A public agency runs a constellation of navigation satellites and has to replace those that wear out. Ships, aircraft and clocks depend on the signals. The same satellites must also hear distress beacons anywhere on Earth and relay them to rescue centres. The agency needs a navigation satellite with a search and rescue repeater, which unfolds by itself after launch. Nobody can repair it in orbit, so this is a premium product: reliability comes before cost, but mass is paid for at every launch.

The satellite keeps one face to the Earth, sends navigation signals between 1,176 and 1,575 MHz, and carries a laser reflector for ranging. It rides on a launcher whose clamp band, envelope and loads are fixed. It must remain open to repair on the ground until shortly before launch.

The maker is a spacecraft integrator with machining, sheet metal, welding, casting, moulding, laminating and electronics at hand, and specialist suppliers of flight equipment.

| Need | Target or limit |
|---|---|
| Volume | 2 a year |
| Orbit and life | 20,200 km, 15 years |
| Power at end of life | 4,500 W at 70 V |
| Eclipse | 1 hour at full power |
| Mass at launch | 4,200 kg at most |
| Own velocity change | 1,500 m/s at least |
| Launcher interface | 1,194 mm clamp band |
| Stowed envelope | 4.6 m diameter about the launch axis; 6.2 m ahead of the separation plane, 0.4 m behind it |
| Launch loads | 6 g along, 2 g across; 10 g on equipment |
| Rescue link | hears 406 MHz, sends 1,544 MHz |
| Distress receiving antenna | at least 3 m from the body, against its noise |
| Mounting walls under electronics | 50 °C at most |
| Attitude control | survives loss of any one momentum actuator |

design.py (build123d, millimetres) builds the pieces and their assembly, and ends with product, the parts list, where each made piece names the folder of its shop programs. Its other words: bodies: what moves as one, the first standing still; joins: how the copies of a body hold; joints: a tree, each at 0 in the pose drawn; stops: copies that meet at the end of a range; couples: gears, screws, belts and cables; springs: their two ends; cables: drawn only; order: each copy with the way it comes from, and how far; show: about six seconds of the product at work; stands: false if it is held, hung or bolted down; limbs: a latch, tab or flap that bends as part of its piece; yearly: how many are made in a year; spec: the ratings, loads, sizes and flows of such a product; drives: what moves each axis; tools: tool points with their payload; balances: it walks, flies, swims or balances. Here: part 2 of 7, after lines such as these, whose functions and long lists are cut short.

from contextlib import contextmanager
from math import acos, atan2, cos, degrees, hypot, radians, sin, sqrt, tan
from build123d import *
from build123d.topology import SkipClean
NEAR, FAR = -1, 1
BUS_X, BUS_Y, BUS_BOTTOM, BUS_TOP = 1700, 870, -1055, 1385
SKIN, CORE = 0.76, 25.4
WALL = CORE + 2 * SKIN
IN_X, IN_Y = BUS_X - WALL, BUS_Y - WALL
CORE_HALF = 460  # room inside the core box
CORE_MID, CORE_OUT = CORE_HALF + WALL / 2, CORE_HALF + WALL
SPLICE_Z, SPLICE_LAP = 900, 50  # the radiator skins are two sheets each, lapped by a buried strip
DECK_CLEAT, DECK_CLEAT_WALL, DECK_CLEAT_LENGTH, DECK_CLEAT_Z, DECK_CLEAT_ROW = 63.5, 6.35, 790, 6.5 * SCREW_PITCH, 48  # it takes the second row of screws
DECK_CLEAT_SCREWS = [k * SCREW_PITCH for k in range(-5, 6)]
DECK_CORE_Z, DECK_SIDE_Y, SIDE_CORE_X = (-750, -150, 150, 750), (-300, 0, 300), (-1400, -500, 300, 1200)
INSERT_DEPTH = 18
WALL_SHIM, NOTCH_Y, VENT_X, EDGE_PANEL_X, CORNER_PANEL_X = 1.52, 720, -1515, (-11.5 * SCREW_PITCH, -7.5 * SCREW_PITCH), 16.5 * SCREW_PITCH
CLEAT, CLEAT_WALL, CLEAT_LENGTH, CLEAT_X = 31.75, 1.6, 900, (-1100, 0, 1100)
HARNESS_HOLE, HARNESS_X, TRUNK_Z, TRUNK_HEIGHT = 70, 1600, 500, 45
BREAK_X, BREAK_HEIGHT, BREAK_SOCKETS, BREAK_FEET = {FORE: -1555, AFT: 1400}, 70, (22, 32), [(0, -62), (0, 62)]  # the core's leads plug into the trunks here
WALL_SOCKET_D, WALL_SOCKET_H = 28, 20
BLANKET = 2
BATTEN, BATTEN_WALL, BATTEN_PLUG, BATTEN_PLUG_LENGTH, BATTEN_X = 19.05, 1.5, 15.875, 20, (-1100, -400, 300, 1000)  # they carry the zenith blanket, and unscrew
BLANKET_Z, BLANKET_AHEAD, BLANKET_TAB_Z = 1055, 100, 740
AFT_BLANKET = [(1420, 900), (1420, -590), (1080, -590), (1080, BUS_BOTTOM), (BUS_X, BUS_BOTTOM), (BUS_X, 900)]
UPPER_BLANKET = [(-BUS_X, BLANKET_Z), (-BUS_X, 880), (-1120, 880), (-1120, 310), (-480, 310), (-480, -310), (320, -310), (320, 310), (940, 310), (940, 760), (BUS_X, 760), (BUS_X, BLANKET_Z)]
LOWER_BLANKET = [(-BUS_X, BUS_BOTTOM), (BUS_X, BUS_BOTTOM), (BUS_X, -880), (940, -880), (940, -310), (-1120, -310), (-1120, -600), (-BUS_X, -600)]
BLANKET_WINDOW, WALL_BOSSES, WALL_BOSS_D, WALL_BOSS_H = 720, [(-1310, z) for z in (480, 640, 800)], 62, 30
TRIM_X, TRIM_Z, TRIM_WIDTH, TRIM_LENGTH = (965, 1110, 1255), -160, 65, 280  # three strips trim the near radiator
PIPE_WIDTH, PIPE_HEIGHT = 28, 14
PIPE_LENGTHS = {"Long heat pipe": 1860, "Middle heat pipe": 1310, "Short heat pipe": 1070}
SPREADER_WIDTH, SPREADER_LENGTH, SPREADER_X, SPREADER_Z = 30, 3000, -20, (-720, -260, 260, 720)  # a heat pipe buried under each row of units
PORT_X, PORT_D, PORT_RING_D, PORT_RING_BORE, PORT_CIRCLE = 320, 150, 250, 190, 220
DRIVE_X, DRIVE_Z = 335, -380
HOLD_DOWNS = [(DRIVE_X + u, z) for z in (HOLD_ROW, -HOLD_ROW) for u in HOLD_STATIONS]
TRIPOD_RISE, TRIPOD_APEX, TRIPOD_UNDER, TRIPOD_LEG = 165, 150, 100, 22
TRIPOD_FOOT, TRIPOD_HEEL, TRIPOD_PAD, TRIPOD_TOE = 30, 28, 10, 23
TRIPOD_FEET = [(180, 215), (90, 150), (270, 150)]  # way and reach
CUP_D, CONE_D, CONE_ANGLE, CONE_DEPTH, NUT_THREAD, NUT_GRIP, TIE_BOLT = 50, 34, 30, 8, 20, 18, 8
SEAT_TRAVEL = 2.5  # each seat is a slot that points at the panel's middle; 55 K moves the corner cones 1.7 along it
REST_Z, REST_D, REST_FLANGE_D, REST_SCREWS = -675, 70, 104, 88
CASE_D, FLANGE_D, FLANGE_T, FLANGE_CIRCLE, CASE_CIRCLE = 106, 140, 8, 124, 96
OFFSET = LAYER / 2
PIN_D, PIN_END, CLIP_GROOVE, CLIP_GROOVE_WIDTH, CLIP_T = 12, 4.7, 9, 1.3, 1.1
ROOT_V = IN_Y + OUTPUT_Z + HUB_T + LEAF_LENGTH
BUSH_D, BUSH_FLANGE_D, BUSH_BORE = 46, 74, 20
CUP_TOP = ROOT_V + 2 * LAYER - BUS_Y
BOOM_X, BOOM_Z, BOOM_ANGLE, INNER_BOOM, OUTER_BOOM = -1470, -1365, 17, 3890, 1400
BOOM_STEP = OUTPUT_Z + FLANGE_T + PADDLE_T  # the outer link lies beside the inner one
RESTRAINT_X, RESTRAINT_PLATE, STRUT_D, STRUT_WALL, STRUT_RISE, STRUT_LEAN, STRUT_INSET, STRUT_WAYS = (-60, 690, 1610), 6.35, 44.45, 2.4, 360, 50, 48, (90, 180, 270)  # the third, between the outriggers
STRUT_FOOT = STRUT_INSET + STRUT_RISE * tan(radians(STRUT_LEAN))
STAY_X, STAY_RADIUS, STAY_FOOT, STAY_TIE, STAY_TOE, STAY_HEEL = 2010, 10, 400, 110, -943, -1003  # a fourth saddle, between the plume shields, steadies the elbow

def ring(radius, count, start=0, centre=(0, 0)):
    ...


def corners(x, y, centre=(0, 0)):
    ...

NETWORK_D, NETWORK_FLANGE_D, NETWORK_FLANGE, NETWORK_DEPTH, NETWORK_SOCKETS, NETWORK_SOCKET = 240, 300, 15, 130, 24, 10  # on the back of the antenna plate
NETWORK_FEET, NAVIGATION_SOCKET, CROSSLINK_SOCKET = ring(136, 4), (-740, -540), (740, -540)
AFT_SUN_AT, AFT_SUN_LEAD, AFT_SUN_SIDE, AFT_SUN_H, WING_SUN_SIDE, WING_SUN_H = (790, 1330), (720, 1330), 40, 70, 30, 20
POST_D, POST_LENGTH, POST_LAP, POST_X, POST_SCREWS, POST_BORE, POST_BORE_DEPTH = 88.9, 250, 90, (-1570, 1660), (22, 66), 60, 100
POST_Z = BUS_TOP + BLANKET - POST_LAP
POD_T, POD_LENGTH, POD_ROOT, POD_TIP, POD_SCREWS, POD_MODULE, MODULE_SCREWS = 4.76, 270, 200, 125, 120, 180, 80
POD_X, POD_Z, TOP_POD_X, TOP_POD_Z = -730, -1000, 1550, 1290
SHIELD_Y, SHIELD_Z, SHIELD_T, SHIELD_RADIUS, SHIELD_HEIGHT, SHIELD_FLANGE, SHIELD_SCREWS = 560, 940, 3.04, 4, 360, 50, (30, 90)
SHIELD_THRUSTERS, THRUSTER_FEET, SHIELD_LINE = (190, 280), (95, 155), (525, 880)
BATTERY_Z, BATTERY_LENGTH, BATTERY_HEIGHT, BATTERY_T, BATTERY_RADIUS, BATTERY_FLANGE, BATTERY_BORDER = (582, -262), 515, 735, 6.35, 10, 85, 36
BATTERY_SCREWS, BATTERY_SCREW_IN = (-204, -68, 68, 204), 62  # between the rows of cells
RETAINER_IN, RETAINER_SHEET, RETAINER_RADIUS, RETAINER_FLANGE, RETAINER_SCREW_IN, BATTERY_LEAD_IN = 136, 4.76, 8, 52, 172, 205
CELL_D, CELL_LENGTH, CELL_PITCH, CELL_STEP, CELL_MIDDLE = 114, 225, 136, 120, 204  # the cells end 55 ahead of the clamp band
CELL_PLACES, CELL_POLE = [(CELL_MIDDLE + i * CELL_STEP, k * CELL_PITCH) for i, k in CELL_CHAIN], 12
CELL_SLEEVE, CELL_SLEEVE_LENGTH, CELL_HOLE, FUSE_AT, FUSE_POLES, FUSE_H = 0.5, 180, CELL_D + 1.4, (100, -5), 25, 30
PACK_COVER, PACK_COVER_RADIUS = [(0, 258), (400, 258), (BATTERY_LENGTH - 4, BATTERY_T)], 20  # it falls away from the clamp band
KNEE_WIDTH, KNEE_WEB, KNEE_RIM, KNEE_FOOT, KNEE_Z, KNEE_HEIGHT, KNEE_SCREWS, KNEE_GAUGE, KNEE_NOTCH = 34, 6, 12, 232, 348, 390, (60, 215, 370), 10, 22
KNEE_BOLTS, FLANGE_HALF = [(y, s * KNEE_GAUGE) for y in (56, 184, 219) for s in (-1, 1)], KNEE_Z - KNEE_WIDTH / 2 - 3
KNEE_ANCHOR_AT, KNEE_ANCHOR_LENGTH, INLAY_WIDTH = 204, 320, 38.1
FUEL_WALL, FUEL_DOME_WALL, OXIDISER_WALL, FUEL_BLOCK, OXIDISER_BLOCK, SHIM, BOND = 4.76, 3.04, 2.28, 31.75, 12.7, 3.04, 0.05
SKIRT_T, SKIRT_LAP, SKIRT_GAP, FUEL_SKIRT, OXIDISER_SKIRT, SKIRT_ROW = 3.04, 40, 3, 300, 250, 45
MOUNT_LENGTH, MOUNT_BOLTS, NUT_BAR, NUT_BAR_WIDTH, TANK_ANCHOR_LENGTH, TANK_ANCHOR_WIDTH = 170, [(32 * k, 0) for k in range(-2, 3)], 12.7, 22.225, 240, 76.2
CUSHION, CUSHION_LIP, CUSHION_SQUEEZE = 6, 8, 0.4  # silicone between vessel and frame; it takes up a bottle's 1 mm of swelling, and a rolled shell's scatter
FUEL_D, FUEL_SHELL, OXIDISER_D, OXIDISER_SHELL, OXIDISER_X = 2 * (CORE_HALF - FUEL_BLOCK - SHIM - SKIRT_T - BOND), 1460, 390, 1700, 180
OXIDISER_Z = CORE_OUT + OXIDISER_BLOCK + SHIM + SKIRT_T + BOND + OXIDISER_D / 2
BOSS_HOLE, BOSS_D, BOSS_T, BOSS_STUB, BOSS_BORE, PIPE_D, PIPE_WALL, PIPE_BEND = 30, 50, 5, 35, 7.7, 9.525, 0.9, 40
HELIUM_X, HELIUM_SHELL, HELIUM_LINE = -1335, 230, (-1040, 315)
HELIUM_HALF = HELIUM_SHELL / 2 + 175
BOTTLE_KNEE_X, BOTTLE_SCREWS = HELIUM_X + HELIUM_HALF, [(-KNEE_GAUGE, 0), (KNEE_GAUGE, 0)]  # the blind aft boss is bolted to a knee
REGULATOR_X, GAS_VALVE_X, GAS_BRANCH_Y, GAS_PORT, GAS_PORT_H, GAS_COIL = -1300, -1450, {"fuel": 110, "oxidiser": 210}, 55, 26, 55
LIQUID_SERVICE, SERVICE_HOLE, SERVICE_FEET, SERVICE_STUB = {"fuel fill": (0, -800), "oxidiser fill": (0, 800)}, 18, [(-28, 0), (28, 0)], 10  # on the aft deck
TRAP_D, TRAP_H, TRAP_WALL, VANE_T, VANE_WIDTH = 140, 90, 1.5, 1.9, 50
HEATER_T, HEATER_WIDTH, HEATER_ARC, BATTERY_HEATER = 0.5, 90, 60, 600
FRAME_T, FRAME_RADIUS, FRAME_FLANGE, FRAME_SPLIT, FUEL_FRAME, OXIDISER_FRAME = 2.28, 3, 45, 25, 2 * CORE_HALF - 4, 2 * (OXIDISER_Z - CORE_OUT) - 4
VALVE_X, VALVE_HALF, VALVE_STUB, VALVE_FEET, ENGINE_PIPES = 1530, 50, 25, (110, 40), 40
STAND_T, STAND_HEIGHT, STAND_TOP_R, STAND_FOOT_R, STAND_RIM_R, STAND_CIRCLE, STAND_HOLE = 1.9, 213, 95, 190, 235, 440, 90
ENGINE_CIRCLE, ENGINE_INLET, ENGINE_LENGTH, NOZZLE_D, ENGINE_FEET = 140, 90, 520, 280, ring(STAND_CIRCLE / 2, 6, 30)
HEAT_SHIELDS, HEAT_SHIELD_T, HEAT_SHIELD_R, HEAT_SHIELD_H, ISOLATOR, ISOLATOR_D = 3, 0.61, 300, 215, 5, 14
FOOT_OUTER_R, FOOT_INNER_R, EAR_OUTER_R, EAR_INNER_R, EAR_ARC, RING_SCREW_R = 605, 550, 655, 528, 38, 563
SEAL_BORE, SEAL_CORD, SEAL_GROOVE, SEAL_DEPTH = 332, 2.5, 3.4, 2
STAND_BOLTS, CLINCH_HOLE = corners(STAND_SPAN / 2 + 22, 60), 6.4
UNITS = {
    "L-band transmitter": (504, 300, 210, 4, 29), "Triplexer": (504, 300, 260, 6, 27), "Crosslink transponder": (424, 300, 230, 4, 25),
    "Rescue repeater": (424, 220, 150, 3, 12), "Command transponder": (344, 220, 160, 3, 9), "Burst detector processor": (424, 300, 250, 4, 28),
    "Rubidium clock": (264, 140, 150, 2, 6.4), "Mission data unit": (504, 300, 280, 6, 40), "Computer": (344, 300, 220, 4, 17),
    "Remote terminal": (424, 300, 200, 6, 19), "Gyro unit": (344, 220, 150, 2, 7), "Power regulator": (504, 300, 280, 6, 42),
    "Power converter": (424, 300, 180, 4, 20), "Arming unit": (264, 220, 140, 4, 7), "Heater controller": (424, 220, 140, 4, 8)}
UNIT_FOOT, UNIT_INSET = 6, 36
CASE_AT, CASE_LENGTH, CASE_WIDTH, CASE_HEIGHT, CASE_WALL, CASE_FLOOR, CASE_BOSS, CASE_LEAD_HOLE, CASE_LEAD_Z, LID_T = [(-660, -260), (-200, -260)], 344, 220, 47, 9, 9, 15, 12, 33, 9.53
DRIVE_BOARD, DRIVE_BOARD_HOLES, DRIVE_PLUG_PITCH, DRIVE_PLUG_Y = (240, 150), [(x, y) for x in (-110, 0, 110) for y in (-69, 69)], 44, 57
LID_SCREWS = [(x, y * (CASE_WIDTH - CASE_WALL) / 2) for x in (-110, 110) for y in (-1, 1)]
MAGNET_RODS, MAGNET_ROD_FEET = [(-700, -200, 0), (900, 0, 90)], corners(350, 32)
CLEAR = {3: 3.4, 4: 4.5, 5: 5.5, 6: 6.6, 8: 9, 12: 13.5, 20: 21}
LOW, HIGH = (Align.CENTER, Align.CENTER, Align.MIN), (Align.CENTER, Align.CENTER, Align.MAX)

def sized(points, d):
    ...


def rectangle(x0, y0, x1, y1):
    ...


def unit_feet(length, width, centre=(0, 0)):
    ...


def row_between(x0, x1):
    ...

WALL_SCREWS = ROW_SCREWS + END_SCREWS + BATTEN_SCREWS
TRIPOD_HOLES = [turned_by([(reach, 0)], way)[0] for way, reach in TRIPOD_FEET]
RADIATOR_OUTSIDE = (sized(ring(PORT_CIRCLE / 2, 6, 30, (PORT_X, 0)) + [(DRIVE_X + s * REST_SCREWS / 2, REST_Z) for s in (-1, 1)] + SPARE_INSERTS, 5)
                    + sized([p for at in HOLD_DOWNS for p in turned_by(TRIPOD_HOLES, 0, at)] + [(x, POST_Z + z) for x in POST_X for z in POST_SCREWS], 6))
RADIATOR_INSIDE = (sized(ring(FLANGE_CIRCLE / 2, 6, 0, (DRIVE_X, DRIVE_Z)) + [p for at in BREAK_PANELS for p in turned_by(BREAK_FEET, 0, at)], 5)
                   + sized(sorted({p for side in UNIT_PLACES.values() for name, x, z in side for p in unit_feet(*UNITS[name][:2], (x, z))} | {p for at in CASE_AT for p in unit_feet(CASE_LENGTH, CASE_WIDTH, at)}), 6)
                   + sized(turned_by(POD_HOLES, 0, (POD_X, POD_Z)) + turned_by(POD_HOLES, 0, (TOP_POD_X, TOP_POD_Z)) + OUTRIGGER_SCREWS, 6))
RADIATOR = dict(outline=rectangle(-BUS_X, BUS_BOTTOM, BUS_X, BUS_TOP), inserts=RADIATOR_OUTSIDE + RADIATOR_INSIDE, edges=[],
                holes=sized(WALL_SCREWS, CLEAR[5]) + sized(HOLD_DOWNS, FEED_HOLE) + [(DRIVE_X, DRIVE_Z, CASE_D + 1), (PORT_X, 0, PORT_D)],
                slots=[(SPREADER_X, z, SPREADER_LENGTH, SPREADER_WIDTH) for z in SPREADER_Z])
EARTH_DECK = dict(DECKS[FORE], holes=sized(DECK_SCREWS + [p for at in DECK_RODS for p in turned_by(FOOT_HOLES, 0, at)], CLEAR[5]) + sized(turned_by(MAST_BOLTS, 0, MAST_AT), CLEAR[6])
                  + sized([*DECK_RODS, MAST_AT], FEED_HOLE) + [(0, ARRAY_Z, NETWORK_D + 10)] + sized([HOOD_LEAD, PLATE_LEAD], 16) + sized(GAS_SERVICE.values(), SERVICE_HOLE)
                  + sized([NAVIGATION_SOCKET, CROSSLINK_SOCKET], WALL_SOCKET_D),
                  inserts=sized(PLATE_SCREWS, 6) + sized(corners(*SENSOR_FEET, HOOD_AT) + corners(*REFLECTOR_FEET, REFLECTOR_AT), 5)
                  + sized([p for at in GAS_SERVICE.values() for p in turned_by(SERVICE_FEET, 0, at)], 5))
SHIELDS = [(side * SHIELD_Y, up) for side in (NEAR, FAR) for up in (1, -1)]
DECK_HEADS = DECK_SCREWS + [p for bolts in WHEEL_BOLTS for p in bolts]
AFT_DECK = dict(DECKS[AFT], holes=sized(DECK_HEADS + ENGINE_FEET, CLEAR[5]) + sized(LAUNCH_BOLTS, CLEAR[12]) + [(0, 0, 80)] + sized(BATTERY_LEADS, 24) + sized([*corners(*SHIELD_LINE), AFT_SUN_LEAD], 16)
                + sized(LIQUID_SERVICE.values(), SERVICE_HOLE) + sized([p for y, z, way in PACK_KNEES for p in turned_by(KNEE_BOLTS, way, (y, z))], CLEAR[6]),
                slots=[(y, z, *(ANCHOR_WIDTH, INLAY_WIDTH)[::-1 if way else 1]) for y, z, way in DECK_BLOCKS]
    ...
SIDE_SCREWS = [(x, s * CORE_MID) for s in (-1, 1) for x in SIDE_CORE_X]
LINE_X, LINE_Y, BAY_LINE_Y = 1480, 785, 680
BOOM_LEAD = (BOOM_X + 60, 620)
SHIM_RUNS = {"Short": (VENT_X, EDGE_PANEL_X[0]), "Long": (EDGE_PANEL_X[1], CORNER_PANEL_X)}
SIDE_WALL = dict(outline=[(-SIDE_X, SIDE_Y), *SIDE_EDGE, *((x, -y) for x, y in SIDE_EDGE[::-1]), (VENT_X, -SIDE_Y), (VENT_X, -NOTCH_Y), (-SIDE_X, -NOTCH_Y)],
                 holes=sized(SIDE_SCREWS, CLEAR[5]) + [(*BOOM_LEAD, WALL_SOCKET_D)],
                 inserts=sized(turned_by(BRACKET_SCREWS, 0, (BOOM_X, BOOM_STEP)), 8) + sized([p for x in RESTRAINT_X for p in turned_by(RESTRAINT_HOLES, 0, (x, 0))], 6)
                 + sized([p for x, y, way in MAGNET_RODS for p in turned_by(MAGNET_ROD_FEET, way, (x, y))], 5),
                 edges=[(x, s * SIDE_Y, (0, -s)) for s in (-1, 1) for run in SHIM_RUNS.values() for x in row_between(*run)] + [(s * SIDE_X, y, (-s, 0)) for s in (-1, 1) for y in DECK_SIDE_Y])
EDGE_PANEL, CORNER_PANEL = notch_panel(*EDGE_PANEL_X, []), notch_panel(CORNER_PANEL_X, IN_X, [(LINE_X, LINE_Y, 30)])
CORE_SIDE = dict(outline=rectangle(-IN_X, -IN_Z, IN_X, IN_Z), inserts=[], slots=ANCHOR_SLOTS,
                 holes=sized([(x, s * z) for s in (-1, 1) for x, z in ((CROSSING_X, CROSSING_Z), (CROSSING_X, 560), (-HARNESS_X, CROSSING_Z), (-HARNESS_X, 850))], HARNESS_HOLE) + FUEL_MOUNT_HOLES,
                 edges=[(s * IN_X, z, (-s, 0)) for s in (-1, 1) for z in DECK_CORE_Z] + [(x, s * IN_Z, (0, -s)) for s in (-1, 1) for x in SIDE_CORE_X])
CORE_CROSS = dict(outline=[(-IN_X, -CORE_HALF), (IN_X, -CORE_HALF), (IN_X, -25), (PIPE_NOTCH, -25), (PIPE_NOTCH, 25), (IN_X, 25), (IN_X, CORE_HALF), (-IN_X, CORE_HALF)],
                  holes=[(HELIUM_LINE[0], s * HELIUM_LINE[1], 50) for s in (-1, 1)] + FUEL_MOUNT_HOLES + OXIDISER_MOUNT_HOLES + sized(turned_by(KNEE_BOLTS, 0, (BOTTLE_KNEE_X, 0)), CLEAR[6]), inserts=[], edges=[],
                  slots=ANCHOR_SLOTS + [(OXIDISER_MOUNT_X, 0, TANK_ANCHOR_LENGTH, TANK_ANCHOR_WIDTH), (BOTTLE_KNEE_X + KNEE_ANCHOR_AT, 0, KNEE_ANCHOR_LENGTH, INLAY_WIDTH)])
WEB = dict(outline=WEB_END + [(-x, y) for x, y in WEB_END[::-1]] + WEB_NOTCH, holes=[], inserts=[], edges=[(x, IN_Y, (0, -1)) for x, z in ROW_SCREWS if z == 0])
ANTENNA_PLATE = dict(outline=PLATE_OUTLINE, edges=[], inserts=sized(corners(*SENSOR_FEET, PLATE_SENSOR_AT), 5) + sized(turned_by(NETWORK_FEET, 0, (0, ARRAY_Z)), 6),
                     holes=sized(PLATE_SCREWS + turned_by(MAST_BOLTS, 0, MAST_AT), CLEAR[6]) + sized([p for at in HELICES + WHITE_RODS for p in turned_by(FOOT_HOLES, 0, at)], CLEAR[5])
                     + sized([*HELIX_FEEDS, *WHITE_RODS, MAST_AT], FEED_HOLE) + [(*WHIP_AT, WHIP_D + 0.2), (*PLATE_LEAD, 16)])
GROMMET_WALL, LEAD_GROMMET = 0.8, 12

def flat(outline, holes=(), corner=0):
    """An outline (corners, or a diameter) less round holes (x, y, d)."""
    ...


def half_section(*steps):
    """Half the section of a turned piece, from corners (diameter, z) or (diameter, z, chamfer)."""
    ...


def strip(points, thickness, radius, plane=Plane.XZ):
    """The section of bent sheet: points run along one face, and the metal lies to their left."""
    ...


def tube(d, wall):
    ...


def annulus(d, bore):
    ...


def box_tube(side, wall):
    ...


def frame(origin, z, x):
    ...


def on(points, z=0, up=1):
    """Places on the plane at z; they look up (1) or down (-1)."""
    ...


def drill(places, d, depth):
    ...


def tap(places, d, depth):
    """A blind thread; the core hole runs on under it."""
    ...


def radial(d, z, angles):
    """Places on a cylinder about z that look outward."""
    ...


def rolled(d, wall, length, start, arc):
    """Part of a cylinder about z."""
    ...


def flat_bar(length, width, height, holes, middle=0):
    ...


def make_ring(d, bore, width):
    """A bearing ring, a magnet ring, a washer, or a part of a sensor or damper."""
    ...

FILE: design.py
def make_grommet(hole, length=WALL):
    return make_ring(hole - 0.1, hole - 2 * GROMMET_WALL, length)


def make_wave_washer(d, bore, room, strip_t=0.3):
    """Three waves, 0.3 higher than the room that it is shut in."""
    rise = (room + 0.3 - strip_t) / 2
    sections = [Rot(0, 0, 15 * k) * Pos((d + bore) / 4, 0, room / 2 + rise * cos(radians(45 * k))) * (Plane.XZ * Rectangle((d - bore) / 2, strip_t)) for k in range(25)]
    with BuildPart() as washer:
        for half in (sections[:13], sections[12:]):
            loft(half, ruled=True)
    return washer.part


def make_clinch_nut():
    with BuildPart() as nut:
        revolve(half_section((5, -0.9), (CLINCH_HOLE, -0.9), (CLINCH_HOLE, 0), (8.7, 0), (8.7, 2), (5, 2)), Axis.Z)
    return nut.part


def make_clip():
    with BuildPart() as clip:
        extrude(annulus(18.5, CLIP_GROOVE), CLIP_T)
        with Locations((-8, 0, 0)):
            Box(12, 7.6, 2 * CLIP_T + 1, mode=Mode.SUBTRACT)
    return clip.part


def make_wheel_seal():
    with BuildPart() as seal:
        Torus((SEAL_BORE + SEAL_CORD) / 2, SEAL_CORD / 2)
    return seal.part


# ======== Bus structure
def skin_of(panel, inserts=None, z0=-9999, z1=9999):
    outline = [(x, min(max(y, z0), z1)) for x, y in panel["outline"]]
    holes = panel["holes"] + [(x, y, CLEAR[d]) for x, y, d in (panel["inserts"] if inserts is None else inserts)]
    return flat(outline, [hole for hole in holes if z0 < hole[1] < z1])


def make_skin(panel):
    with BuildPart() as skin:
        extrude(skin_of(panel), SKIN)
    return skin.part


def make_honeycomb(panel):
    """Honeycomb with its potted inserts; the cells are not drawn"""
    with BuildPart() as core:
        extrude(flat(panel["outline"], panel["holes"] + panel["inserts"] + panel.get("bores", [])), CORE)
        for x, y, length, width in panel.get("slots", []):
            with Locations((x, y, 0)):
                Box(length + 0.4, width + 0.4, CORE, align=LOW, mode=Mode.SUBTRACT)
        if panel["edges"]:
            drill([frame((x, y, CORE / 2), (-a, -b, 0), (0, 0, 1)) for x, y, (a, b) in panel["edges"]], 5, INSERT_DEPTH)
    return core.part


def make_radiator_honeycomb():
    with BuildPart() as core:
        add(make_honeycomb(RADIATOR))
        with Locations((0, SPLICE_Z, 0), (0, SPLICE_Z, CORE)):
            Box(2 * BUS_X, 2 * SPLICE_LAP + 0.4, 2 * SKIN, mode=Mode.SUBTRACT)
    return core.part


def make_splice_strip():
    with BuildPart() as splice:
        extrude(skin_of(RADIATOR, z0=SPLICE_Z - SPLICE_LAP, z1=SPLICE_Z + SPLICE_LAP), SKIN)
    return splice.part


def make_radiator_outer_skin():
    with BuildPart() as skin:
        extrude(skin_of(RADIATOR, RADIATOR_OUTSIDE, z1=SPLICE_Z), SKIN)
    return skin.part


def make_radiator_inner_skin():
    with BuildPart() as skin:
        extrude(skin_of(RADIATOR, RADIATOR_INSIDE, z1=SPLICE_Z), SKIN)
    return skin.part


def make_radiator_upper_skin():
    with BuildPart() as skin:
        extrude(skin_of(RADIATOR, z0=SPLICE_Z), SKIN)
    return skin.part


def make_earth_deck_skin():
    return make_skin(EARTH_DECK)


def make_aft_deck_skin():
    return make_skin(AFT_DECK)


def make_side_wall_skin():
    return make_skin(SIDE_WALL)


def make_edge_panel_skin():
    return make_skin(EDGE_PANEL)


def make_corner_panel_skin():
    return make_skin(CORNER_PANEL)


def make_wall_shim(x0, x1):
    """Its gauge is chosen to suit the gap, once the wall is in."""
    return flat_bar(x1 - x0, CORE, WALL_SHIM, [(x, 0, CLEAR[6]) for x in row_between(x0, x1)], (x0 + x1) / 2)


def make_short_wall_shim():
    return make_wall_shim(*SHIM_RUNS["Short"])


def make_long_wall_shim():
    return make_wall_shim(*SHIM_RUNS["Long"])


def make_end_wall_shim():
    return flat_bar(2 * CORE_HALF, CORE, WALL_SHIM, [(y, 0, CLEAR[6]) for y in DECK_SIDE_Y])


def make_core_side_skin():
    return make_skin(CORE_SIDE)


def make_core_cross_skin():
    return make_skin(CORE_CROSS)


def make_web_skin():
    return make_skin(WEB)


def make_antenna_plate_skin():
    return make_skin(ANTENNA_PLATE)


def make_cleat():
    with BuildPart() as cleat:
        extrude(flat([(0, 0), (CLEAT, 0), (CLEAT, CLEAT_WALL), (CLEAT_WALL, CLEAT_WALL), (CLEAT_WALL, CLEAT), (0, CLEAT)]), CLEAT_LENGTH / 2, both=True)
    return cleat.part


def make_deck_cleat():
    side, wall = DECK_CLEAT, DECK_CLEAT_WALL
    with BuildPart() as cleat:
        extrude(flat([(0, 0), (side, 0), (side, wall), (wall, wall), (wall, side), (0, side)]), DECK_CLEAT_LENGTH / 2, both=True)
        drill([frame((DECK_CLEAT_ROW, 0, z), (0, -1, 0), (1, 0, 0)) for z in DECK_CLEAT_SCREWS], 5, wall)
    return cleat.part


def make_batten():
    with BuildPart() as batten:
        extrude(box_tube(BATTEN, BATTEN_WALL), IN_Y - 1, both=True)
    return batten.part


def make_batten_plug():
    return flat_bar(BATTEN_PLUG, BATTEN_PLUG, BATTEN_PLUG_LENGTH, [(0, 0, 5)])


def make_wall_boss():
    with BuildPart() as boss:
        revolve(half_section((0, 0), (WALL_BOSS_D, 0), (WALL_BOSS_D, 5, 1), (WALL_BOSS_D / 2, 10), (WALL_BOSS_D / 2, WALL_BOSS_H, 3), (0, WALL_BOSS_H)), Axis.Z)
    return boss.part


PIPE_OUTLINE = [(s * x / 2, y) for s in (1, -1) for x, y in ((PIPE_WIDTH, 0), (PIPE_WIDTH, 2), (PIPE_HEIGHT, 2), (PIPE_HEIGHT, PIPE_HEIGHT))[::s]]


def make_heat_pipe(name):
    """Sealed and charged; its flange is bonded across the buried pipes."""
    with BuildPart() as pipe:
        extrude(flat(PIPE_OUTLINE), PIPE_LENGTHS[name] / 2, both=True)
    return pipe.part


def make_buried_heat_pipe():
    """Two sealed bores in an H section, whose flanges are bonded to both skins."""
    with BuildPart() as pipe:
        Box(SPREADER_LENGTH, PIPE_HEIGHT, CORE, align=LOW)
        with Locations((0, 0, 0), (0, 0, CORE - 1.5)):
            Box(SPREADER_LENGTH, SPREADER_WIDTH, 1.5, align=LOW)
    return pipe.part


def make_strip_blanket():
    ahead = -BUS_X - BLANKET_AHEAD
    outline = [(ahead, BLANKET_TAB_Z), (-BUS_X, BLANKET_TAB_Z), (-BUS_X, BLANKET_Z), (BUS_X, BLANKET_Z), (BUS_X, BUS_TOP), (ahead, BUS_TOP)]
    with BuildPart() as blanket:
        extrude(flat(outline, sized([p for p in WALL_SCREWS if p[1] > BLANKET_Z], 12) + sized([(x, POST_Z + z) for x in POST_X for z in POST_SCREWS], 23)), BLANKET)
    return blanket.part


def make_wall_blanket(outline, windows=()):
    """It is cut round the screw heads and the hold-downs' feet and leads."""
    with BuildPart() as blanket:
        with BuildSketch():
            add(flat(outline, [*sized(WALL_SCREWS + HOLD_DOWNS, 12), *windows]))
            with Locations(*[Pos(*at) * Rot(0, 0, way) * Pos(reach - TRIPOD_TOE / 2, 0) for at in HOLD_DOWNS for way, reach in TRIPOD_FEET]):
                SlotCenterToCenter(TRIPOD_TOE, TRIPOD_FOOT + 8, mode=Mode.SUBTRACT)
        extrude(amount=BLANKET)
    return blanket.part


def make_aft_blanket():
    return make_wall_blanket(AFT_BLANKET)


def make_upper_blanket():
    return make_wall_blanket(UPPER_BLANKET, [(PORT_X, 0, BLANKET_WINDOW)])


def make_lower_blanket():
    return make_wall_blanket(LOWER_BLANKET, [(DRIVE_X, DRIVE_Z, CASE_D + 8), (DRIVE_X, REST_Z, REST_FLANGE_D + 8)])


def make_zenith_blanket():
    with BuildPart() as blanket:
        with BuildSketch():
            Rectangle(2 * BUS_X, 2 * BUS_Y)
            with Locations((TOP_POD_X, BUS_Y)):
                RectangleRounded(POD_ROOT + 10, 2 * (BUS_Y - NOTCH_Y), 5, mode=Mode.SUBTRACT)
            with Locations((LINE_X, -BUS_Y)):
                SlotCenterToCenter(2 * (BUS_Y - LINE_Y), 16, rotation=90, mode=Mode.SUBTRACT)
        extrude(amount=BLANKET)
    return blanket.part


def restraint_outline(more=0):
    half, reach = 42 + more, STRUT_FOOT + 80 + more
    return [(half, -reach), (half, reach), (-half, reach), (-half, half), (-reach, half), (-reach, -half), (-half, -half), (-half, -reach)]


def make_boom_wall_blanket():
    with BuildPart() as blanket:
        with BuildSketch():
            add(flat(SIDE_WALL["outline"], sized(SIDE_SCREWS, 14) + [(*BOOM_LEAD, WALL_SOCKET_D + 18)]))
            with Locations(*[(x, 0) for x in RESTRAINT_X]):
                add(flat(restraint_outline(3), corner=12), mode=Mode.SUBTRACT)
            with Locations((BOOM_X, BOOM_STEP)):
                Rectangle(366, 386, mode=Mode.SUBTRACT)
        extrude(amount=BLANKET)
    return blanket.part


def make_trim_blanket():
    return flat_bar(TRIM_WIDTH, TRIM_LENGTH, BLANKET, [])


def make_notch_blanket(panel):
    with BuildPart() as blanket:
        extrude(skin_of(panel), BLANKET)
    return blanket.part


def make_edge_panel_blanket():
    return make_notch_blanket(EDGE_PANEL)


def make_corner_panel_blanket():
    return make_notch_blanket(CORNER_PANEL)


def make_deck_blanket(index):
    """Launch ring and batteries part the aft deck's blanket into a lower, an inner and an upper piece."""
    with BuildPart() as blanket:
        with BuildSketch(mode=Mode.PRIVATE) as whole:
            add(flat(rectangle(-BUS_Y, BUS_BOTTOM, BUS_Y, BUS_TOP), sized(DECK_HEADS, 14) + sized([*corners(*SHIELD_LINE), AFT_SUN_LEAD], 16) + [(0, 0, 2 * STAND_RIM_R + 6)]))
            add(launch_outline(2), mode=Mode.SUBTRACT)
            with Locations(*[(side * BUS_Y, z) for side in (NEAR, FAR) for z in BATTERY_Z]):
                Rectangle(2 * (BUS_Y - FOOT_OUTER_R + 5), BATTERY_HEIGHT + 4, mode=Mode.SUBTRACT)
            with Locations(*[(y + up * SHIELD_FLANGE / 2, up * (SHIELD_Z + SHIELD_HEIGHT / 2)) for y, up in SHIELDS]):
                Rectangle(SHIELD_FLANGE + 4, SHIELD_HEIGHT + 4, mode=Mode.SUBTRACT)
            with Locations(*LIQUID_SERVICE.values(), AFT_SUN_AT):
                Rectangle(82, 46, mode=Mode.SUBTRACT)
            with Locations((0, (STAY_TOE + STAY_HEEL) / 2)):
                Rectangle(STAY_FOOT + 4, STAY_TOE - STAY_HEEL + 6, mode=Mode.SUBTRACT)
        extrude(whole.faces().sort_by(SortBy.AREA)[-3:].sort_by(Axis.Y)[index], BLANKET, dir=(0, 0, 1))
    return blanket.part


def make_lower_deck_blanket():
    return make_deck_blanket(0)


def make_inner_deck_blanket():
    return make_deck_blanket(1)


def make_upper_deck_blanket():
    return make_deck_blanket(2)


def make_port_cover():
    with BuildPart() as cover:
        extrude(flat(PORT_RING_D, sized(ring(PORT_CIRCLE / 2, 6, 30), CLEAR[5])), 1.52)
    return cover.part


def make_port_ring():
    with BuildPart() as part:
        extrude(flat(PORT_RING_D, [(0, 0, PORT_RING_BORE), *sized(ring(PORT_CIRCLE / 2, 6, 30), CLEAR[5])]), 9.53)
    return part.part


def tripod_leg(reach):
    """The axis of one leg, from its heel to the hub."""
    return Vector(reach - TRIPOD_TOE, 0, TRIPOD_PAD), Vector(0, 0, TRIPOD_APEX)


def tripod_casting(stock=0):
    """Three straight struts that meet under the cup; stock is ground off feet and hub. The wax fillets at the struts' ends are not drawn"""
    with BuildPart() as tripod:
        extrude(Pos(Z=TRIPOD_UNDER) * flat(CUP_D), TRIPOD_RISE + stock - TRIPOD_UNDER)
        for way, reach in TRIPOD_FEET:
            (heel, apex), turn = tripod_leg(reach), Rot(0, 0, way)
            with BuildSketch(Plane.XY.offset(-stock)):
                with Locations(turn * Pos(reach - TRIPOD_TOE / 2, 0)):
                    SlotCenterToCenter(TRIPOD_TOE, TRIPOD_FOOT - 4)
            extrude(amount=TRIPOD_PAD + stock)
            with Locations(turn * Pos(heel.X, 0, -stock)):
                Cylinder(TRIPOD_FOOT / 2, TRIPOD_HEEL + stock, align=LOW)
            with Locations(turn * frame(heel, apex - heel, (0, 1, 0)) * Rot(0, 0, 90)):
                Cylinder(TRIPOD_LEG / 2, (apex - heel).length, align=LOW)
    return tripod.part


def make_tripod():
    with BuildPart() as tripod:
        add(tripod_casting())
        drill(on(TRIPOD_HOLES, TRIPOD_PAD), CLEAR[6], TRIPOD_PAD)
        drill(on([(0, 0)], TRIPOD_RISE), CLEAR[NUT_THREAD], TRIPOD_RISE - TRIPOD_UNDER)
    return tripod.part


def cone(depth):
    """The diameter of a hold-down's seat, so far from its mouth."""
    return CONE_D - 2 * depth * tan(radians(CONE_ANGLE))


def slotted_seat(mouth):
    """Draws a round seat out along x. The cone bears on its flanks, and slides on them."""
    plane = Plane(mouth)
    with Locations(*[mouth * Pos(s * SEAT_TRAVEL, 0) for s in (-1, 1)]):
        Cone(cone(CONE_DEPTH) / 2, CONE_D / 2, CONE_DEPTH, align=HIGH, mode=Mode.SUBTRACT)
    flanks = [(s * cone(depth) / 2, -depth) for s, depth in ((-1, 0), (-1, CONE_DEPTH), (1, CONE_DEPTH), (1, 0))]
    extrude(Plane(plane.origin, plane.y_dir, plane.x_dir) * flat(flanks), SEAT_TRAVEL, both=True, mode=Mode.SUBTRACT)


CUP_HEIGHT = CUP_TOP - TRIPOD_RISE


def cup_blank():
    with BuildPart() as cup:
        revolve(half_section((NUT_THREAD, 0), (CUP_D, 0, 1), (CUP_D, CUP_HEIGHT, 1), (NUT_THREAD, CUP_HEIGHT)), Axis.Z)
    return cup.part


def make_hold_down_cup():
    """Its seat takes the cone of the inner panel's bush, and with it the shear of launch. Seat and rim are burnished with molybdenum disulphide."""
    with BuildPart() as cup:
        add(cup_blank())
        slotted_seat(Pos(Z=CUP_HEIGHT))
    return cup.part


NUT_STEM = TRIPOD_RISE - TRIPOD_UNDER + NUT_GRIP


def make_release_nut():
    """Its hollow stem screws into the cup; the split M8 nut in the stem's mouth stands open, as after release."""
    bore = TIE_BOLT + 2
    with BuildPart() as nut:
        revolve(half_section((0, -45), (30, -45), (30, -14), (40, -14), (40, 0), (NUT_THREAD, 0), (NUT_THREAD, NUT_STEM, 1), (bore, NUT_STEM, 1), (bore, NUT_STEM - 20), (0, NUT_STEM - 20)), Axis.Z)
    return nut.part


def make_tie_bolt():
    """At launch it draws both panels' bushes onto the cup with 12 kN; released, its spring has pulled it 27 back into the catcher."""
    case = BUSH_BORE - 0.1
    with BuildPart() as bolt:
        revolve(half_section((0, -OFFSET - 6), (BUSH_D, -OFFSET - 6, 2), (BUSH_D, -OFFSET), (case, -OFFSET), (case, OFFSET, 1), (TIE_BOLT, OFFSET), (TIE_BOLT, OFFSET + 50, 1), (0, OFFSET + 50)), Axis.Z)
    return bolt.part


def make_link_rest():
    height, bore = ROOT_V - BUS_Y, REST_D - 14
    with BuildPart() as rest:
        revolve(half_section((bore, 0), (REST_FLANGE_D, 0, 0.5), (REST_FLANGE_D, 8, 0.5), (REST_D, 8), (REST_D, height, 1), (bore, height, 0.5)), Axis.Z)
        drill(on([(-REST_SCREWS / 2, 0), (REST_SCREWS / 2, 0)], 8), CLEAR[5], 8)
    return rest.part

def make_unit(name):
    """A sealed electronics unit: foot plate, stack of trays, lid and plugs."""
    length, width, height, plugs, _ = UNITS[name]
    with BuildPart() as unit:
        extrude(flat(rectangle(-length / 2, -width / 2, length / 2, width / 2), sized(unit_feet(length, width), CLEAR[6])), UNIT_FOOT)
        Box(length - 2 * UNIT_INSET, width, height, align=LOW)
        with Locations((0, 0, height)), GridLocations((length - 2 * UNIT_INSET) / plugs, 0, plugs, 1):
            Box((length - 2 * UNIT_INSET) / plugs - 14, width - 24, 8, mode=Mode.SUBTRACT)
        with Locations((0, width / 2, TRUNK_HEIGHT)), GridLocations((length - 2 * UNIT_INSET) / plugs, 0, plugs, 1):
            Box(44, 30, 16)
    return unit.part


def make_break_panel():
    """Four keyed sockets astride the trunk."""
    with BuildPart() as panel:
        extrude(flat(rectangle(-42, -72, 42, 72), sized(BREAK_FEET, CLEAR[5]), 6), UNIT_FOOT)
        Box(84, 100, BREAK_HEIGHT - 12, align=LOW)
        with Locations(*corners(*BREAK_SOCKETS)):
            Cylinder(15, BREAK_HEIGHT, align=LOW)
        with Locations((0, 0, TRUNK_HEIGHT - 12)):
            Box(84, 24, BREAK_HEIGHT, align=LOW, mode=Mode.SUBTRACT)
    return panel.part


def make_wall_socket():
    d = WALL_SOCKET_D - 0.1
    with BuildPart() as socket:
        revolve(half_section((0, -WALL), (d, -WALL, 1), (d, 0), (d + 12, 0), (d + 12, 3), (d, 3), (d, WALL_SOCKET_H, 1), (0, WALL_SOCKET_H)), Axis.Z)
    return socket.part


DRIVE_LEADS = [(1, -1), (1, 0), (1, 1), (-1, -2), (-1, 2)]  # side and place


def make_drive_case():
    inside = (CASE_LENGTH - 2 * UNIT_INSET - 2 * CASE_WALL, CASE_WIDTH - 2 * CASE_WALL)
    with BuildPart() as case:
        extrude(flat(rectangle(-CASE_LENGTH / 2, -CASE_WIDTH / 2, CASE_LENGTH / 2, CASE_WIDTH / 2), sized(unit_feet(CASE_LENGTH, CASE_WIDTH), CLEAR[6])), UNIT_FOOT)
        Box(CASE_LENGTH - 2 * UNIT_INSET, CASE_WIDTH, CASE_HEIGHT, align=LOW)
        with BuildSketch(Plane.XY.offset(CASE_BOSS)):
            RectangleRounded(*inside, 10)
        extrude(amount=CASE_HEIGHT, mode=Mode.SUBTRACT)
        with BuildSketch(Plane.XY.offset(CASE_FLOOR)):
            RectangleRounded(*inside, 10)
            with Locations(*DRIVE_BOARD_HOLES):
                SlotOverall(10.1, 10, mode=Mode.SUBTRACT)
            with Locations(*[(x + 10 * (x > 0) - 10 * (x < 0), y) for x, y in DRIVE_BOARD_HOLES if x]):
                Rectangle(20, 10, mode=Mode.SUBTRACT)
            fillet([v for v in vertices() if abs(abs(v.X) - inside[0] / 2) < 0.01 and abs(v.Y) < 80], 8.5)
        extrude(amount=CASE_BOSS, mode=Mode.SUBTRACT)
        tap(on(DRIVE_BOARD_HOLES, CASE_BOSS), 3, 6)
        tap(on(LID_SCREWS, CASE_HEIGHT), 4, 10)
        drill([frame((k * DRIVE_PLUG_PITCH, s * CASE_WIDTH / 2, CASE_LEAD_Z), (0, s, 0), (1, 0, 0)) for s, k in DRIVE_LEADS], CASE_LEAD_HOLE, CASE_WALL)
    return case.part


def make_drive_lid():
    half = CASE_LENGTH / 2 - UNIT_INSET
    with BuildPart() as lid:
        extrude(flat(rectangle(-half, -CASE_WIDTH / 2, half, CASE_WIDTH / 2), sized(LID_SCREWS, CLEAR[4]), 2), LID_T)
    return lid.part


def make_drive_board():
    with BuildPart() as board:
        extrude(flat(rectangle(-DRIVE_BOARD[0] / 2, -DRIVE_BOARD[1] / 2, DRIVE_BOARD[0] / 2, DRIVE_BOARD[1] / 2), sized(DRIVE_BOARD_HOLES, 3.2)), 1.6)
    return board.part


def make_magnet_rod():
    with BuildPart() as rod:
        with Locations((0, 0, 34)):
            Cylinder(22, 1100, rotation=(0, 90, 0))
        with GridLocations(700, 0, 2, 1):
            Box(24, 80, 6, align=LOW)
            Box(24, 48, 60, align=LOW)
        drill(on(MAGNET_ROD_FEET, 6), CLEAR[5], 6)
    return rod.part


def make_beam_network():
    """Its sockets stand round the rim, 42 apart: twelve navigation feeds, ten crosslink feeds and two inputs."""
    with BuildPart() as network:
        extrude(flat(NETWORK_FLANGE_D, sized(NETWORK_FEET, CLEAR[6])), NETWORK_FLANGE)
        Cylinder(NETWORK_D / 2, NETWORK_DEPTH, align=LOW)
        with Locations(*radial(NETWORK_FLANGE_D, NETWORK_FLANGE / 2, [(k + 0.5) * 360 / NETWORK_SOCKETS for k in range(NETWORK_SOCKETS)])):
            Cylinder(5.5, 2 * NETWORK_SOCKET)
    return network.part


# ======== Batteries
BATTERY_PROFILE = [(0, BATTERY_FLANGE), (0, 0), (BATTERY_LENGTH, 0)]
PACK_SCREWS = [(x, end * KNEE_Z + s * KNEE_GAUGE) for x in KNEE_SCREWS for end in (-1, 1) for s in (-1, 1)]


def knee_notches():
    """The flange ends between the knees."""
    with Locations((0, 0, BATTERY_HEIGHT / 2), (0, 0, -BATTERY_HEIGHT / 2)):
        Box(2 * KNEE_NOTCH, 2 * KNEE_FOOT, BATTERY_HEIGHT - 2 * FLANGE_HALF, mode=Mode.SUBTRACT)


def make_battery_radiator():
    """x aft, y inward from the outer face."""
    with BuildPart() as plate:
        extrude(strip(BATTERY_PROFILE, BATTERY_T, BATTERY_RADIUS, Plane.XY), BATTERY_HEIGHT / 2, both=True)
        drill([frame((0, BATTERY_SCREW_IN, z), (-1, 0, 0), (0, 1, 0)) for z in BATTERY_SCREWS], CLEAR[6], BATTERY_T)
        drill([frame((x, 0, z), (0, -1, 0), (1, 0, 0)) for x, z in PACK_SCREWS], CLEAR[5], BATTERY_T)
        knee_notches()
    return plate.part


def make_mirror_sheet():
    length, height = BATTERY_LENGTH - 2 * BATTERY_BORDER, BATTERY_HEIGHT - 2 * BATTERY_BORDER
    with BuildPart() as mirrors:
        Box(length, height, 0.8, align=LOW)
        with GridLocations(length / 4, height / 5, 4, 5):
            Box(length / 4 - 8, height / 5 - 8, 2, align=LOW)
    return mirrors.part


def make_battery_cell():
    with BuildPart() as cell:
        revolve(half_section((0, 0), (CELL_D, 0), (CELL_D, CELL_LENGTH - 12, 28), (0, CELL_LENGTH - 12)), Axis.Z)
        with Locations((-CELL_POLE, 0, CELL_LENGTH), (CELL_POLE, 0, CELL_LENGTH)):
            Box(8, 8, 14, align=HIGH)
    return cell.part


def make_battery_heater():
    with BuildPart() as heater:
        Box(HEATER_WIDTH, BATTERY_HEATER, HEATER_T, align=LOW)
        Box(20, 30, 10, align=LOW)
    return heater.part


RETAINER_PROFILE, RETAINER_HALF = [(0, RETAINER_IN + RETAINER_FLANGE), (0, RETAINER_IN), (CELL_MIDDLE + CELL_STEP + CELL_D / 2 + 12, RETAINER_IN)], KNEE_Z - KNEE_WEB


def make_cell_retainer():
    """With radiator and cells it makes a box that spans between the knees."""
    with BuildPart() as retainer:
        extrude(strip(RETAINER_PROFILE, RETAINER_SHEET, RETAINER_RADIUS, Plane.XY), RETAINER_HALF, both=True)
        drill([frame((x, RETAINER_IN, z), (0, -1, 0), (1, 0, 0)) for x, z in CELL_PLACES], CELL_HOLE, RETAINER_SHEET)
        drill([frame((0, RETAINER_SCREW_IN, z), (-1, 0, 0), (0, 1, 0)) for z in BATTERY_SCREWS], CLEAR[6], RETAINER_SHEET)
        knee_notches()
    return retainer.part


def make_knee(height, stations, hole):
    """A T section: the foot lies along y, the upright along x. Screws stand in pairs astride the web, so nothing pries."""
    with BuildPart() as knee:
        with BuildSketch() as rim:
            add(flat([(0, 0), (height, 0), (height, KNEE_RIM), (KNEE_RIM, KNEE_RIM), (KNEE_RIM, KNEE_FOOT), (0, KNEE_FOOT)]))
            fillet(rim.vertices().sort_by_distance((KNEE_RIM, KNEE_RIM, 0))[0], 10)
        extrude(amount=KNEE_WIDTH / 2, both=True)
        extrude(flat([(0, 0), (height, 0), (height, KNEE_RIM), (KNEE_RIM, KNEE_FOOT), (0, KNEE_FOOT)]), KNEE_WEB / 2, both=True)
        drill([frame((0, y, z), (-1, 0, 0), (0, 1, 0)) for y, z in KNEE_BOLTS], CLEAR[6], KNEE_RIM)
        drill([frame((x, 0, s * KNEE_GAUGE), (0, -1, 0), (1, 0, 0)) for x in stations for s in (-1, 1)], hole, KNEE_RIM)
    return knee.part


def make_battery_knee():
    return make_knee(KNEE_HEIGHT, KNEE_SCREWS, 5)


def make_knee_anchor():
    return flat_bar(KNEE_ANCHOR_LENGTH, INLAY_WIDTH, CORE, sized(KNEE_BOLTS, 6), KNEE_ANCHOR_AT)


def make_cell_sleeve():
    """Two layers insulate the cell's vessel from radiator and retainer."""
    bore = CELL_D + 2 * BOND
    with BuildPart() as sleeve:
        Cylinder(bore / 2 + CELL_SLEEVE, CELL_SLEEVE_LENGTH, align=LOW)
        drill(on([(0, 0)], CELL_SLEEVE_LENGTH), bore, CELL_SLEEVE_LENGTH - CELL_SLEEVE)
    return sleeve.part


def make_battery_fuse():
    with BuildPart() as fuse:
        Box(2 * FUSE_POLES + 20, 30, FUSE_H - 8, align=LOW)
        with Locations((-FUSE_POLES, 0), (FUSE_POLES, 0)):
            Cylinder(5, FUSE_H, align=LOW)
    return fuse.part


PACK_COVER_HALF = KNEE_Z + KNEE_WIDTH / 2 + BLANKET


def make_battery_blanket():
    with BuildPart() as blanket:
        extrude(strip(PACK_COVER, BLANKET, PACK_COVER_RADIUS, Plane.XY), PACK_COVER_HALF, both=True)
    return blanket.part


def make_battery_end_blanket():
    with BuildPart() as blanket:
        with BuildSketch() as outline:
            add(flat([*PACK_COVER, (0, BATTERY_T)]))
            fillet(outline.vertices().sort_by_distance((*PACK_COVER[1], 0))[0], PACK_COVER_RADIUS)
        extrude(amount=BLANKET)
    return blanket.part


# ======== Propulsion
def dome_section(d, wall):
    with BuildSketch(Plane.XZ) as sketch:
        Circle(d / 2)
        Circle(d / 2 - wall, mode=Mode.SUBTRACT)
        with Locations((BOSS_HOLE / 2, 0)):
            Rectangle(d, d, align=(Align.MIN, Align.MAX), mode=Mode.INTERSECT)
    return sketch.sketch


def make_fuel_dome():
    with BuildPart() as dome:
        revolve(dome_section(FUEL_D, FUEL_DOME_WALL), Axis.Z)
    return dome.part


def make_oxidiser_dome():
    with BuildPart() as dome:
        revolve(dome_section(OXIDISER_D, OXIDISER_WALL), Axis.Z)
    return dome.part


def make_fuel_shell():
    with BuildPart() as shell:
        extrude(tube(FUEL_D, FUEL_WALL), FUEL_SHELL / 2, both=True)
    return shell.part


def make_oxidiser_shell():
    with BuildPart() as shell:
        extrude(tube(OXIDISER_D, OXIDISER_WALL), OXIDISER_SHELL / 2, both=True)
    return shell.part


def boss_seat(d):
    """From the middle of a dome to the rim of its hole."""
    return sqrt((d / 2) ** 2 - (BOSS_HOLE / 2) ** 2)


def make_tank_boss():
    with BuildPart() as boss:
        revolve(half_section((BOSS_BORE, -4), (BOSS_HOLE - 0.2, -4, 0.5), (BOSS_HOLE - 0.2, 0), (BOSS_D, 0), (BOSS_D, 3), (16, BOSS_T + 3), (PIPE_D, 16), (PIPE_D, BOSS_STUB), (BOSS_BORE, BOSS_STUB)), Axis.Z)
    return boss.part


def make_fuel_vane():
    """Weightless, hydrazine wicks along the corners between vane and wall to the trap; x outward, y aft."""
    radius = FUEL_D / 2 - FUEL_WALL - 0.05
    with BuildPart() as vane:
        with BuildSketch():
            SlotCenterToCenter(FUEL_SHELL, 2 * radius, rotation=90)
            SlotCenterToCenter(FUEL_SHELL, 2 * (radius - VANE_WIDTH), rotation=90, mode=Mode.SUBTRACT)
            with Locations((TRAP_D / 2 + 1, 0)):
                Rectangle(FUEL_D, FUEL_SHELL + FUEL_D, align=(Align.MIN, Align.CENTER), mode=Mode.INTERSECT)
        extrude(amount=VANE_T)
    return vane.part


def make_propellant_trap():
    """It keeps a litre of liquid over the outlet; the screens in its windows, which hold gas back, are not drawn"""
    bore = TRAP_D - 2 * TRAP_WALL
    with BuildPart() as trap:
        revolve(half_section((bore, 0), (TRAP_D, 0), (TRAP_D, TRAP_H), (0, TRAP_H), (0, TRAP_H - TRAP_WALL), (bore, TRAP_H - TRAP_WALL)), Axis.Z)
        with Locations((0, 0, 8)), PolarLocations(TRAP_D / 2, 8):
            Box(20, 36, TRAP_H - 20, align=LOW, mode=Mode.SUBTRACT)
    return trap.part


def make_tank_heater(d):
    with BuildPart() as heater:
        revolve(Rot(0, 0, -HEATER_ARC / 2) * half_section(*rectangle(d + 0.2, -HEATER_WIDTH / 2, d + 0.2 + 2 * HEATER_T, HEATER_WIDTH / 2)), Axis.Z, HEATER_ARC)
        with Locations((d / 2 + 0.2, 0, 0)):
            Box(10, 16, 30, align=(Align.MIN, Align.CENTER, Align.CENTER))
    return heater.part


FRAME_PROFILE = [(FRAME_SPLIT, 0), (CORE_HALF, 0), (CORE_HALF, FRAME_FLANGE)]


def frame_holes(tank_d):
    return [(0, 0, tank_d + 2 * CUSHION), *sized([(365, -365), (365, 365)] if tank_d == FUEL_D else [(315, 0)], 110)]


def make_tank_frame(height, tank_d):
    """Half a frame: it comes from the side, so passes no weld, and steadies the vessel through its cushion; nothing is bonded to a pressure wall."""
    with BuildPart() as part:
        extrude(strip(FRAME_PROFILE, FRAME_T, FRAME_RADIUS), height / 2, both=True)
        for x, y, d in frame_holes(tank_d):
            drill(on([(x, y)], FRAME_T), d, FRAME_T)
    return part.part


def make_fuel_frame():
    return make_tank_frame(FUEL_FRAME, FUEL_D)


def make_oxidiser_frame():
    return make_tank_frame(OXIDISER_FRAME, OXIDISER_D)


def make_cushion(d):
    """A channel on the edge of a half frame, drawn as far into the vessel as it is squeezed."""
    inner, root, outer, low, high = d - 2 * CUSHION_SQUEEZE, d + 2 * CUSHION, d + 2 * (CUSHION + CUSHION_LIP), -CUSHION_LIP, FRAME_T + CUSHION_LIP
    half = degrees(acos(2 * FRAME_SPLIT / d))
    with BuildPart() as cushion:
        revolve(Rot(0, 0, -half) * half_section((inner, low), (outer, low), (outer, 0), (root, 0), (root, FRAME_T), (outer, FRAME_T), (outer, high), (inner, high)), Axis.Z, 2 * half)
    return cushion.part


def skirt_form(tank_d, reach):
    """Diameter, wall, length, start and arc. The seam stays open, so that bands can draw the skirt onto the shell as it is, for welding."""
    d = tank_d + 2 * (BOND + SKIRT_T)
    start = degrees(SKIRT_GAP / d)
    return d, SKIRT_T, reach + SKIRT_LAP, start, 360 - 2 * start


def skirt_holes(tank_d, reach, rows):
    d, _, length, *_ = skirt_form(tank_d, reach)
    return [place for z, _ in MOUNT_BOLTS for place in radial(d, (length - MOUNT_LENGTH) / 2 + z, [SKIRT_ROW + 90 * k for k in range(rows)])]


def make_skirt(tank_d, reach, rows):
    with BuildPart() as skirt:
        rolled(*skirt_form(tank_d, reach))
        drill(skirt_holes(tank_d, reach, rows), CLEAR[12], 2 * SKIRT_T)
    return skirt.part


def make_fuel_skirt():
    return make_skirt(FUEL_D, FUEL_SKIRT, 4)


def make_oxidiser_skirt():
    return make_skirt(OXIDISER_D, OXIDISER_SKIRT, 1)


def make_nut_bar():
    return flat_bar(MOUNT_LENGTH - 10, NUT_BAR_WIDTH, NUT_BAR, sized(MOUNT_BOLTS, 12))


def make_fuel_block():
    return flat_bar(MOUNT_LENGTH, INLAY_WIDTH, FUEL_BLOCK, sized(MOUNT_BOLTS, CLEAR[12]))


def make_oxidiser_block():
    return flat_bar(MOUNT_LENGTH, INLAY_WIDTH, OXIDISER_BLOCK, sized(MOUNT_BOLTS, CLEAR[12]))


def make_mount_shim():
    """Its gauge is chosen to suit the measured tank."""
    return flat_bar(MOUNT_LENGTH, INLAY_WIDTH, SHIM, sized(MOUNT_BOLTS, CLEAR[12]))


def make_tank_anchor():
    return flat_bar(TANK_ANCHOR_LENGTH, TANK_ANCHOR_WIDTH, CORE, sized(MOUNT_BOLTS, CLEAR[12]))


def make_bottle_knee():
    return make_knee(OXIDISER_Z - CORE_OUT + 20, [OXIDISER_Z - CORE_OUT], CLEAR[6])


def make_helium_bottle():
    with BuildPart() as bottle:
        Cylinder(OXIDISER_D / 2, HELIUM_SHELL + 300)
        fillet(bottle.edges().filter_by(GeomType.CIRCLE), 150)
        Cylinder(20, 2 * HELIUM_HALF)
        drill(on(BOTTLE_SCREWS, HELIUM_HALF), 6, 16)
    return bottle.part


FUEL_OUTLET = FUEL_SHELL / 2 + boss_seat(FUEL_D) + BOSS_STUB
OXIDISER_OUTLET = OXIDISER_X + OXIDISER_SHELL / 2 + boss_seat(OXIDISER_D) + BOSS_STUB
VALVE_PORT = VALVE_HALF + VALVE_STUB
FUEL_PIPE, LOOP_AT, LOOP_REACH = VALVE_X - VALVE_PORT - FUEL_OUTLET, 70, 130
STAND_X = BUS_X + STAND_HEIGHT + STAND_T
ENGINE_X = STAND_X + HEAT_SHIELDS * (ISOLATOR + HEAT_SHIELD_T)
ENGINE_PIPE = ENGINE_X - ENGINE_INLET - VALVE_X - VALVE_PORT
OXIDISER_PIPE = (VALVE_X - OXIDISER_OUTLET, OXIDISER_Z - VALVE_PORT)


def make_fuel_pipe():
    """Its loop gives as the tank swells."""
    with BuildPart() as pipe:
        with BuildLine(Plane.XZ) as path:
            FilletPolyline((0, 0), (0, LOOP_AT), (LOOP_REACH, LOOP_AT), (LOOP_REACH, FUEL_PIPE - LOOP_AT), (0, FUEL_PIPE - LOOP_AT), (0, FUEL_PIPE), radius=PIPE_BEND)
        sweep(tube(PIPE_D, PIPE_WALL), path.wire())
    return pipe.part


def make_engine_pipe():
    with BuildPart() as pipe:
        extrude(tube(PIPE_D, PIPE_WALL), ENGINE_PIPE)
    return pipe.part


def make_oxidiser_pipe():
    run, drop = OXIDISER_PIPE
    with BuildPart() as pipe:
        with BuildLine(Plane.XZ) as path:
            FilletPolyline((0, 0), (0, run), (drop, run), radius=PIPE_BEND)
        sweep(tube(PIPE_D, PIPE_WALL), path.wire())
    return pipe.part


def make_valve_module():
    """Latch valves and filters in one block, on two legs: z aft, y toward the oxidiser tanks. The fill lines join on the tanks' side of the valves."""
    legs = IN_X - VALVE_X
    with BuildPart() as module:
        Box(2 * VALVE_FEET[0] - 50, 2 * VALVE_HALF, 2 * VALVE_HALF)
        with GridLocations(2 * VALVE_FEET[0] - 60, 0, 2, 1):
            Box(10, 2 * VALVE_HALF, legs, align=LOW)
        with Locations((0, 0, legs)), GridLocations(2 * VALVE_FEET[0] - 20, 0, 2, 1):
            Box(50, 2 * VALVE_HALF, 6, align=HIGH)
        drill(on(corners(*VALVE_FEET), legs), CLEAR[5], 6)
        ports = [frame((0, 0, -VALVE_PORT), (0, 0, -1), (1, 0, 0)), *(frame((0, s * VALVE_PORT, 0), (0, s, 0), (1, 0, 0)) for s in (-1, 1)), *on([(-ENGINE_PIPES / 2, 0), (ENGINE_PIPES / 2, 0)], VALVE_PORT)]
        with Locations(*ports):
            Cylinder(PIPE_D / 2, VALVE_STUB, align=HIGH)
        drill(ports, PIPE_D - 2 * PIPE_WALL, VALVE_STUB)
    return module.part


def make_pressure_regulator():
    with BuildPart() as regulator:
        extrude(flat(rectangle(-70, -40, 70, 40)), 8)
        with GridLocations(64, 0, 2, 1):
            Cylinder(28, 75, align=LOW)
    return regulator.part


def make_gas_valve(coil=0):
    """Helium flows along +x; a latch valve has its coil on top."""
    with BuildPart() as valve:
        Box(70, 50, GAS_PORT_H - 12, align=LOW)
        with Locations((0, 0, GAS_PORT_H)):
            Cylinder(16, 2 * GAS_PORT - 30, rotation=(0, 90, 0))
            Cylinder(5, 2 * GAS_PORT, rotation=(0, 90, 0))
            if coil:
                Cylinder(13, coil, align=LOW)
    return valve.part


def make_deck_valve(d, length):
    """It stands on the outer face of a deck, and its line is welded on behind."""
    stem = SERVICE_HOLE - 0.4
    with BuildPart() as valve:
        revolve(half_section((0, -WALL - SERVICE_STUB), (stem, -WALL - SERVICE_STUB, 4), (stem, 0), (d, 0), (d, length - 16, 2), (16, length - 16), (16, length, 1), (0, length)), Axis.Z)
        extrude(flat(rectangle(-38, -20, 38, 20), sized(SERVICE_FEET, CLEAR[5]), 8), UNIT_FOOT)
    return valve.part


STAND_PROFILE = [(STAND_HOLE / 2, 0), (STAND_TOP_R, 0), (STAND_FOOT_R, STAND_HEIGHT), (STAND_RIM_R, STAND_HEIGHT)]


def make_engine_stand():
    """A spun cone, its small end at z = 0."""
    with BuildPart() as stand:
        revolve(strip(STAND_PROFILE, STAND_T, 8), Axis.Z)
        drill(on(ring(ENGINE_CIRCLE / 2, 4, 45), STAND_T), CLEAR[6], STAND_T)
        drill(on(ENGINE_FEET, STAND_HEIGHT + STAND_T), CLINCH_HOLE, STAND_T)
    return stand.part


def make_heat_shield():
    with BuildPart() as shield:
        revolve(strip([(STAND_HOLE / 2, 0), (STAND_TOP_R, 0), (HEAT_SHIELD_R, HEAT_SHIELD_H)], HEAT_SHIELD_T, 8), Axis.Z)
        drill(on(ring(ENGINE_CIRCLE / 2, 4, 45), HEAT_SHIELD_T), CLEAR[6], HEAT_SHIELD_T)
    return shield.part


def make_main_engine():
    with BuildPart() as engine:
        with BuildSketch(Plane.XZ):
            with BuildLine():
                Polyline((24, 170), (42, 130), (42, 12), (82, 12), (82, 0), (40, 0), (40, 20 - ENGINE_INLET), (0, 20 - ENGINE_INLET), (0, 170), (20, 170))
                ThreePointArc((20, 170), (90, 330), (NOZZLE_D / 2 - 2, ENGINE_LENGTH))
                Line((NOZZLE_D / 2 - 2, ENGINE_LENGTH), (NOZZLE_D / 2, ENGINE_LENGTH))
                ThreePointArc((NOZZLE_D / 2, ENGINE_LENGTH), (93, 330), (24, 170))
            make_face()
        revolve(axis=Axis.Z)
        inlets = on([(-ENGINE_PIPES / 2, 0), (ENGINE_PIPES / 2, 0)], -ENGINE_INLET, -1)
        with Locations(*inlets):
            Cylinder(PIPE_D / 2, 20, align=HIGH)
        drill(inlets, PIPE_D - 2 * PIPE_WALL, 20)
        drill(on(ring(ENGINE_CIRCLE / 2, 4, 45), 12), 6, 12)
    return engine.part
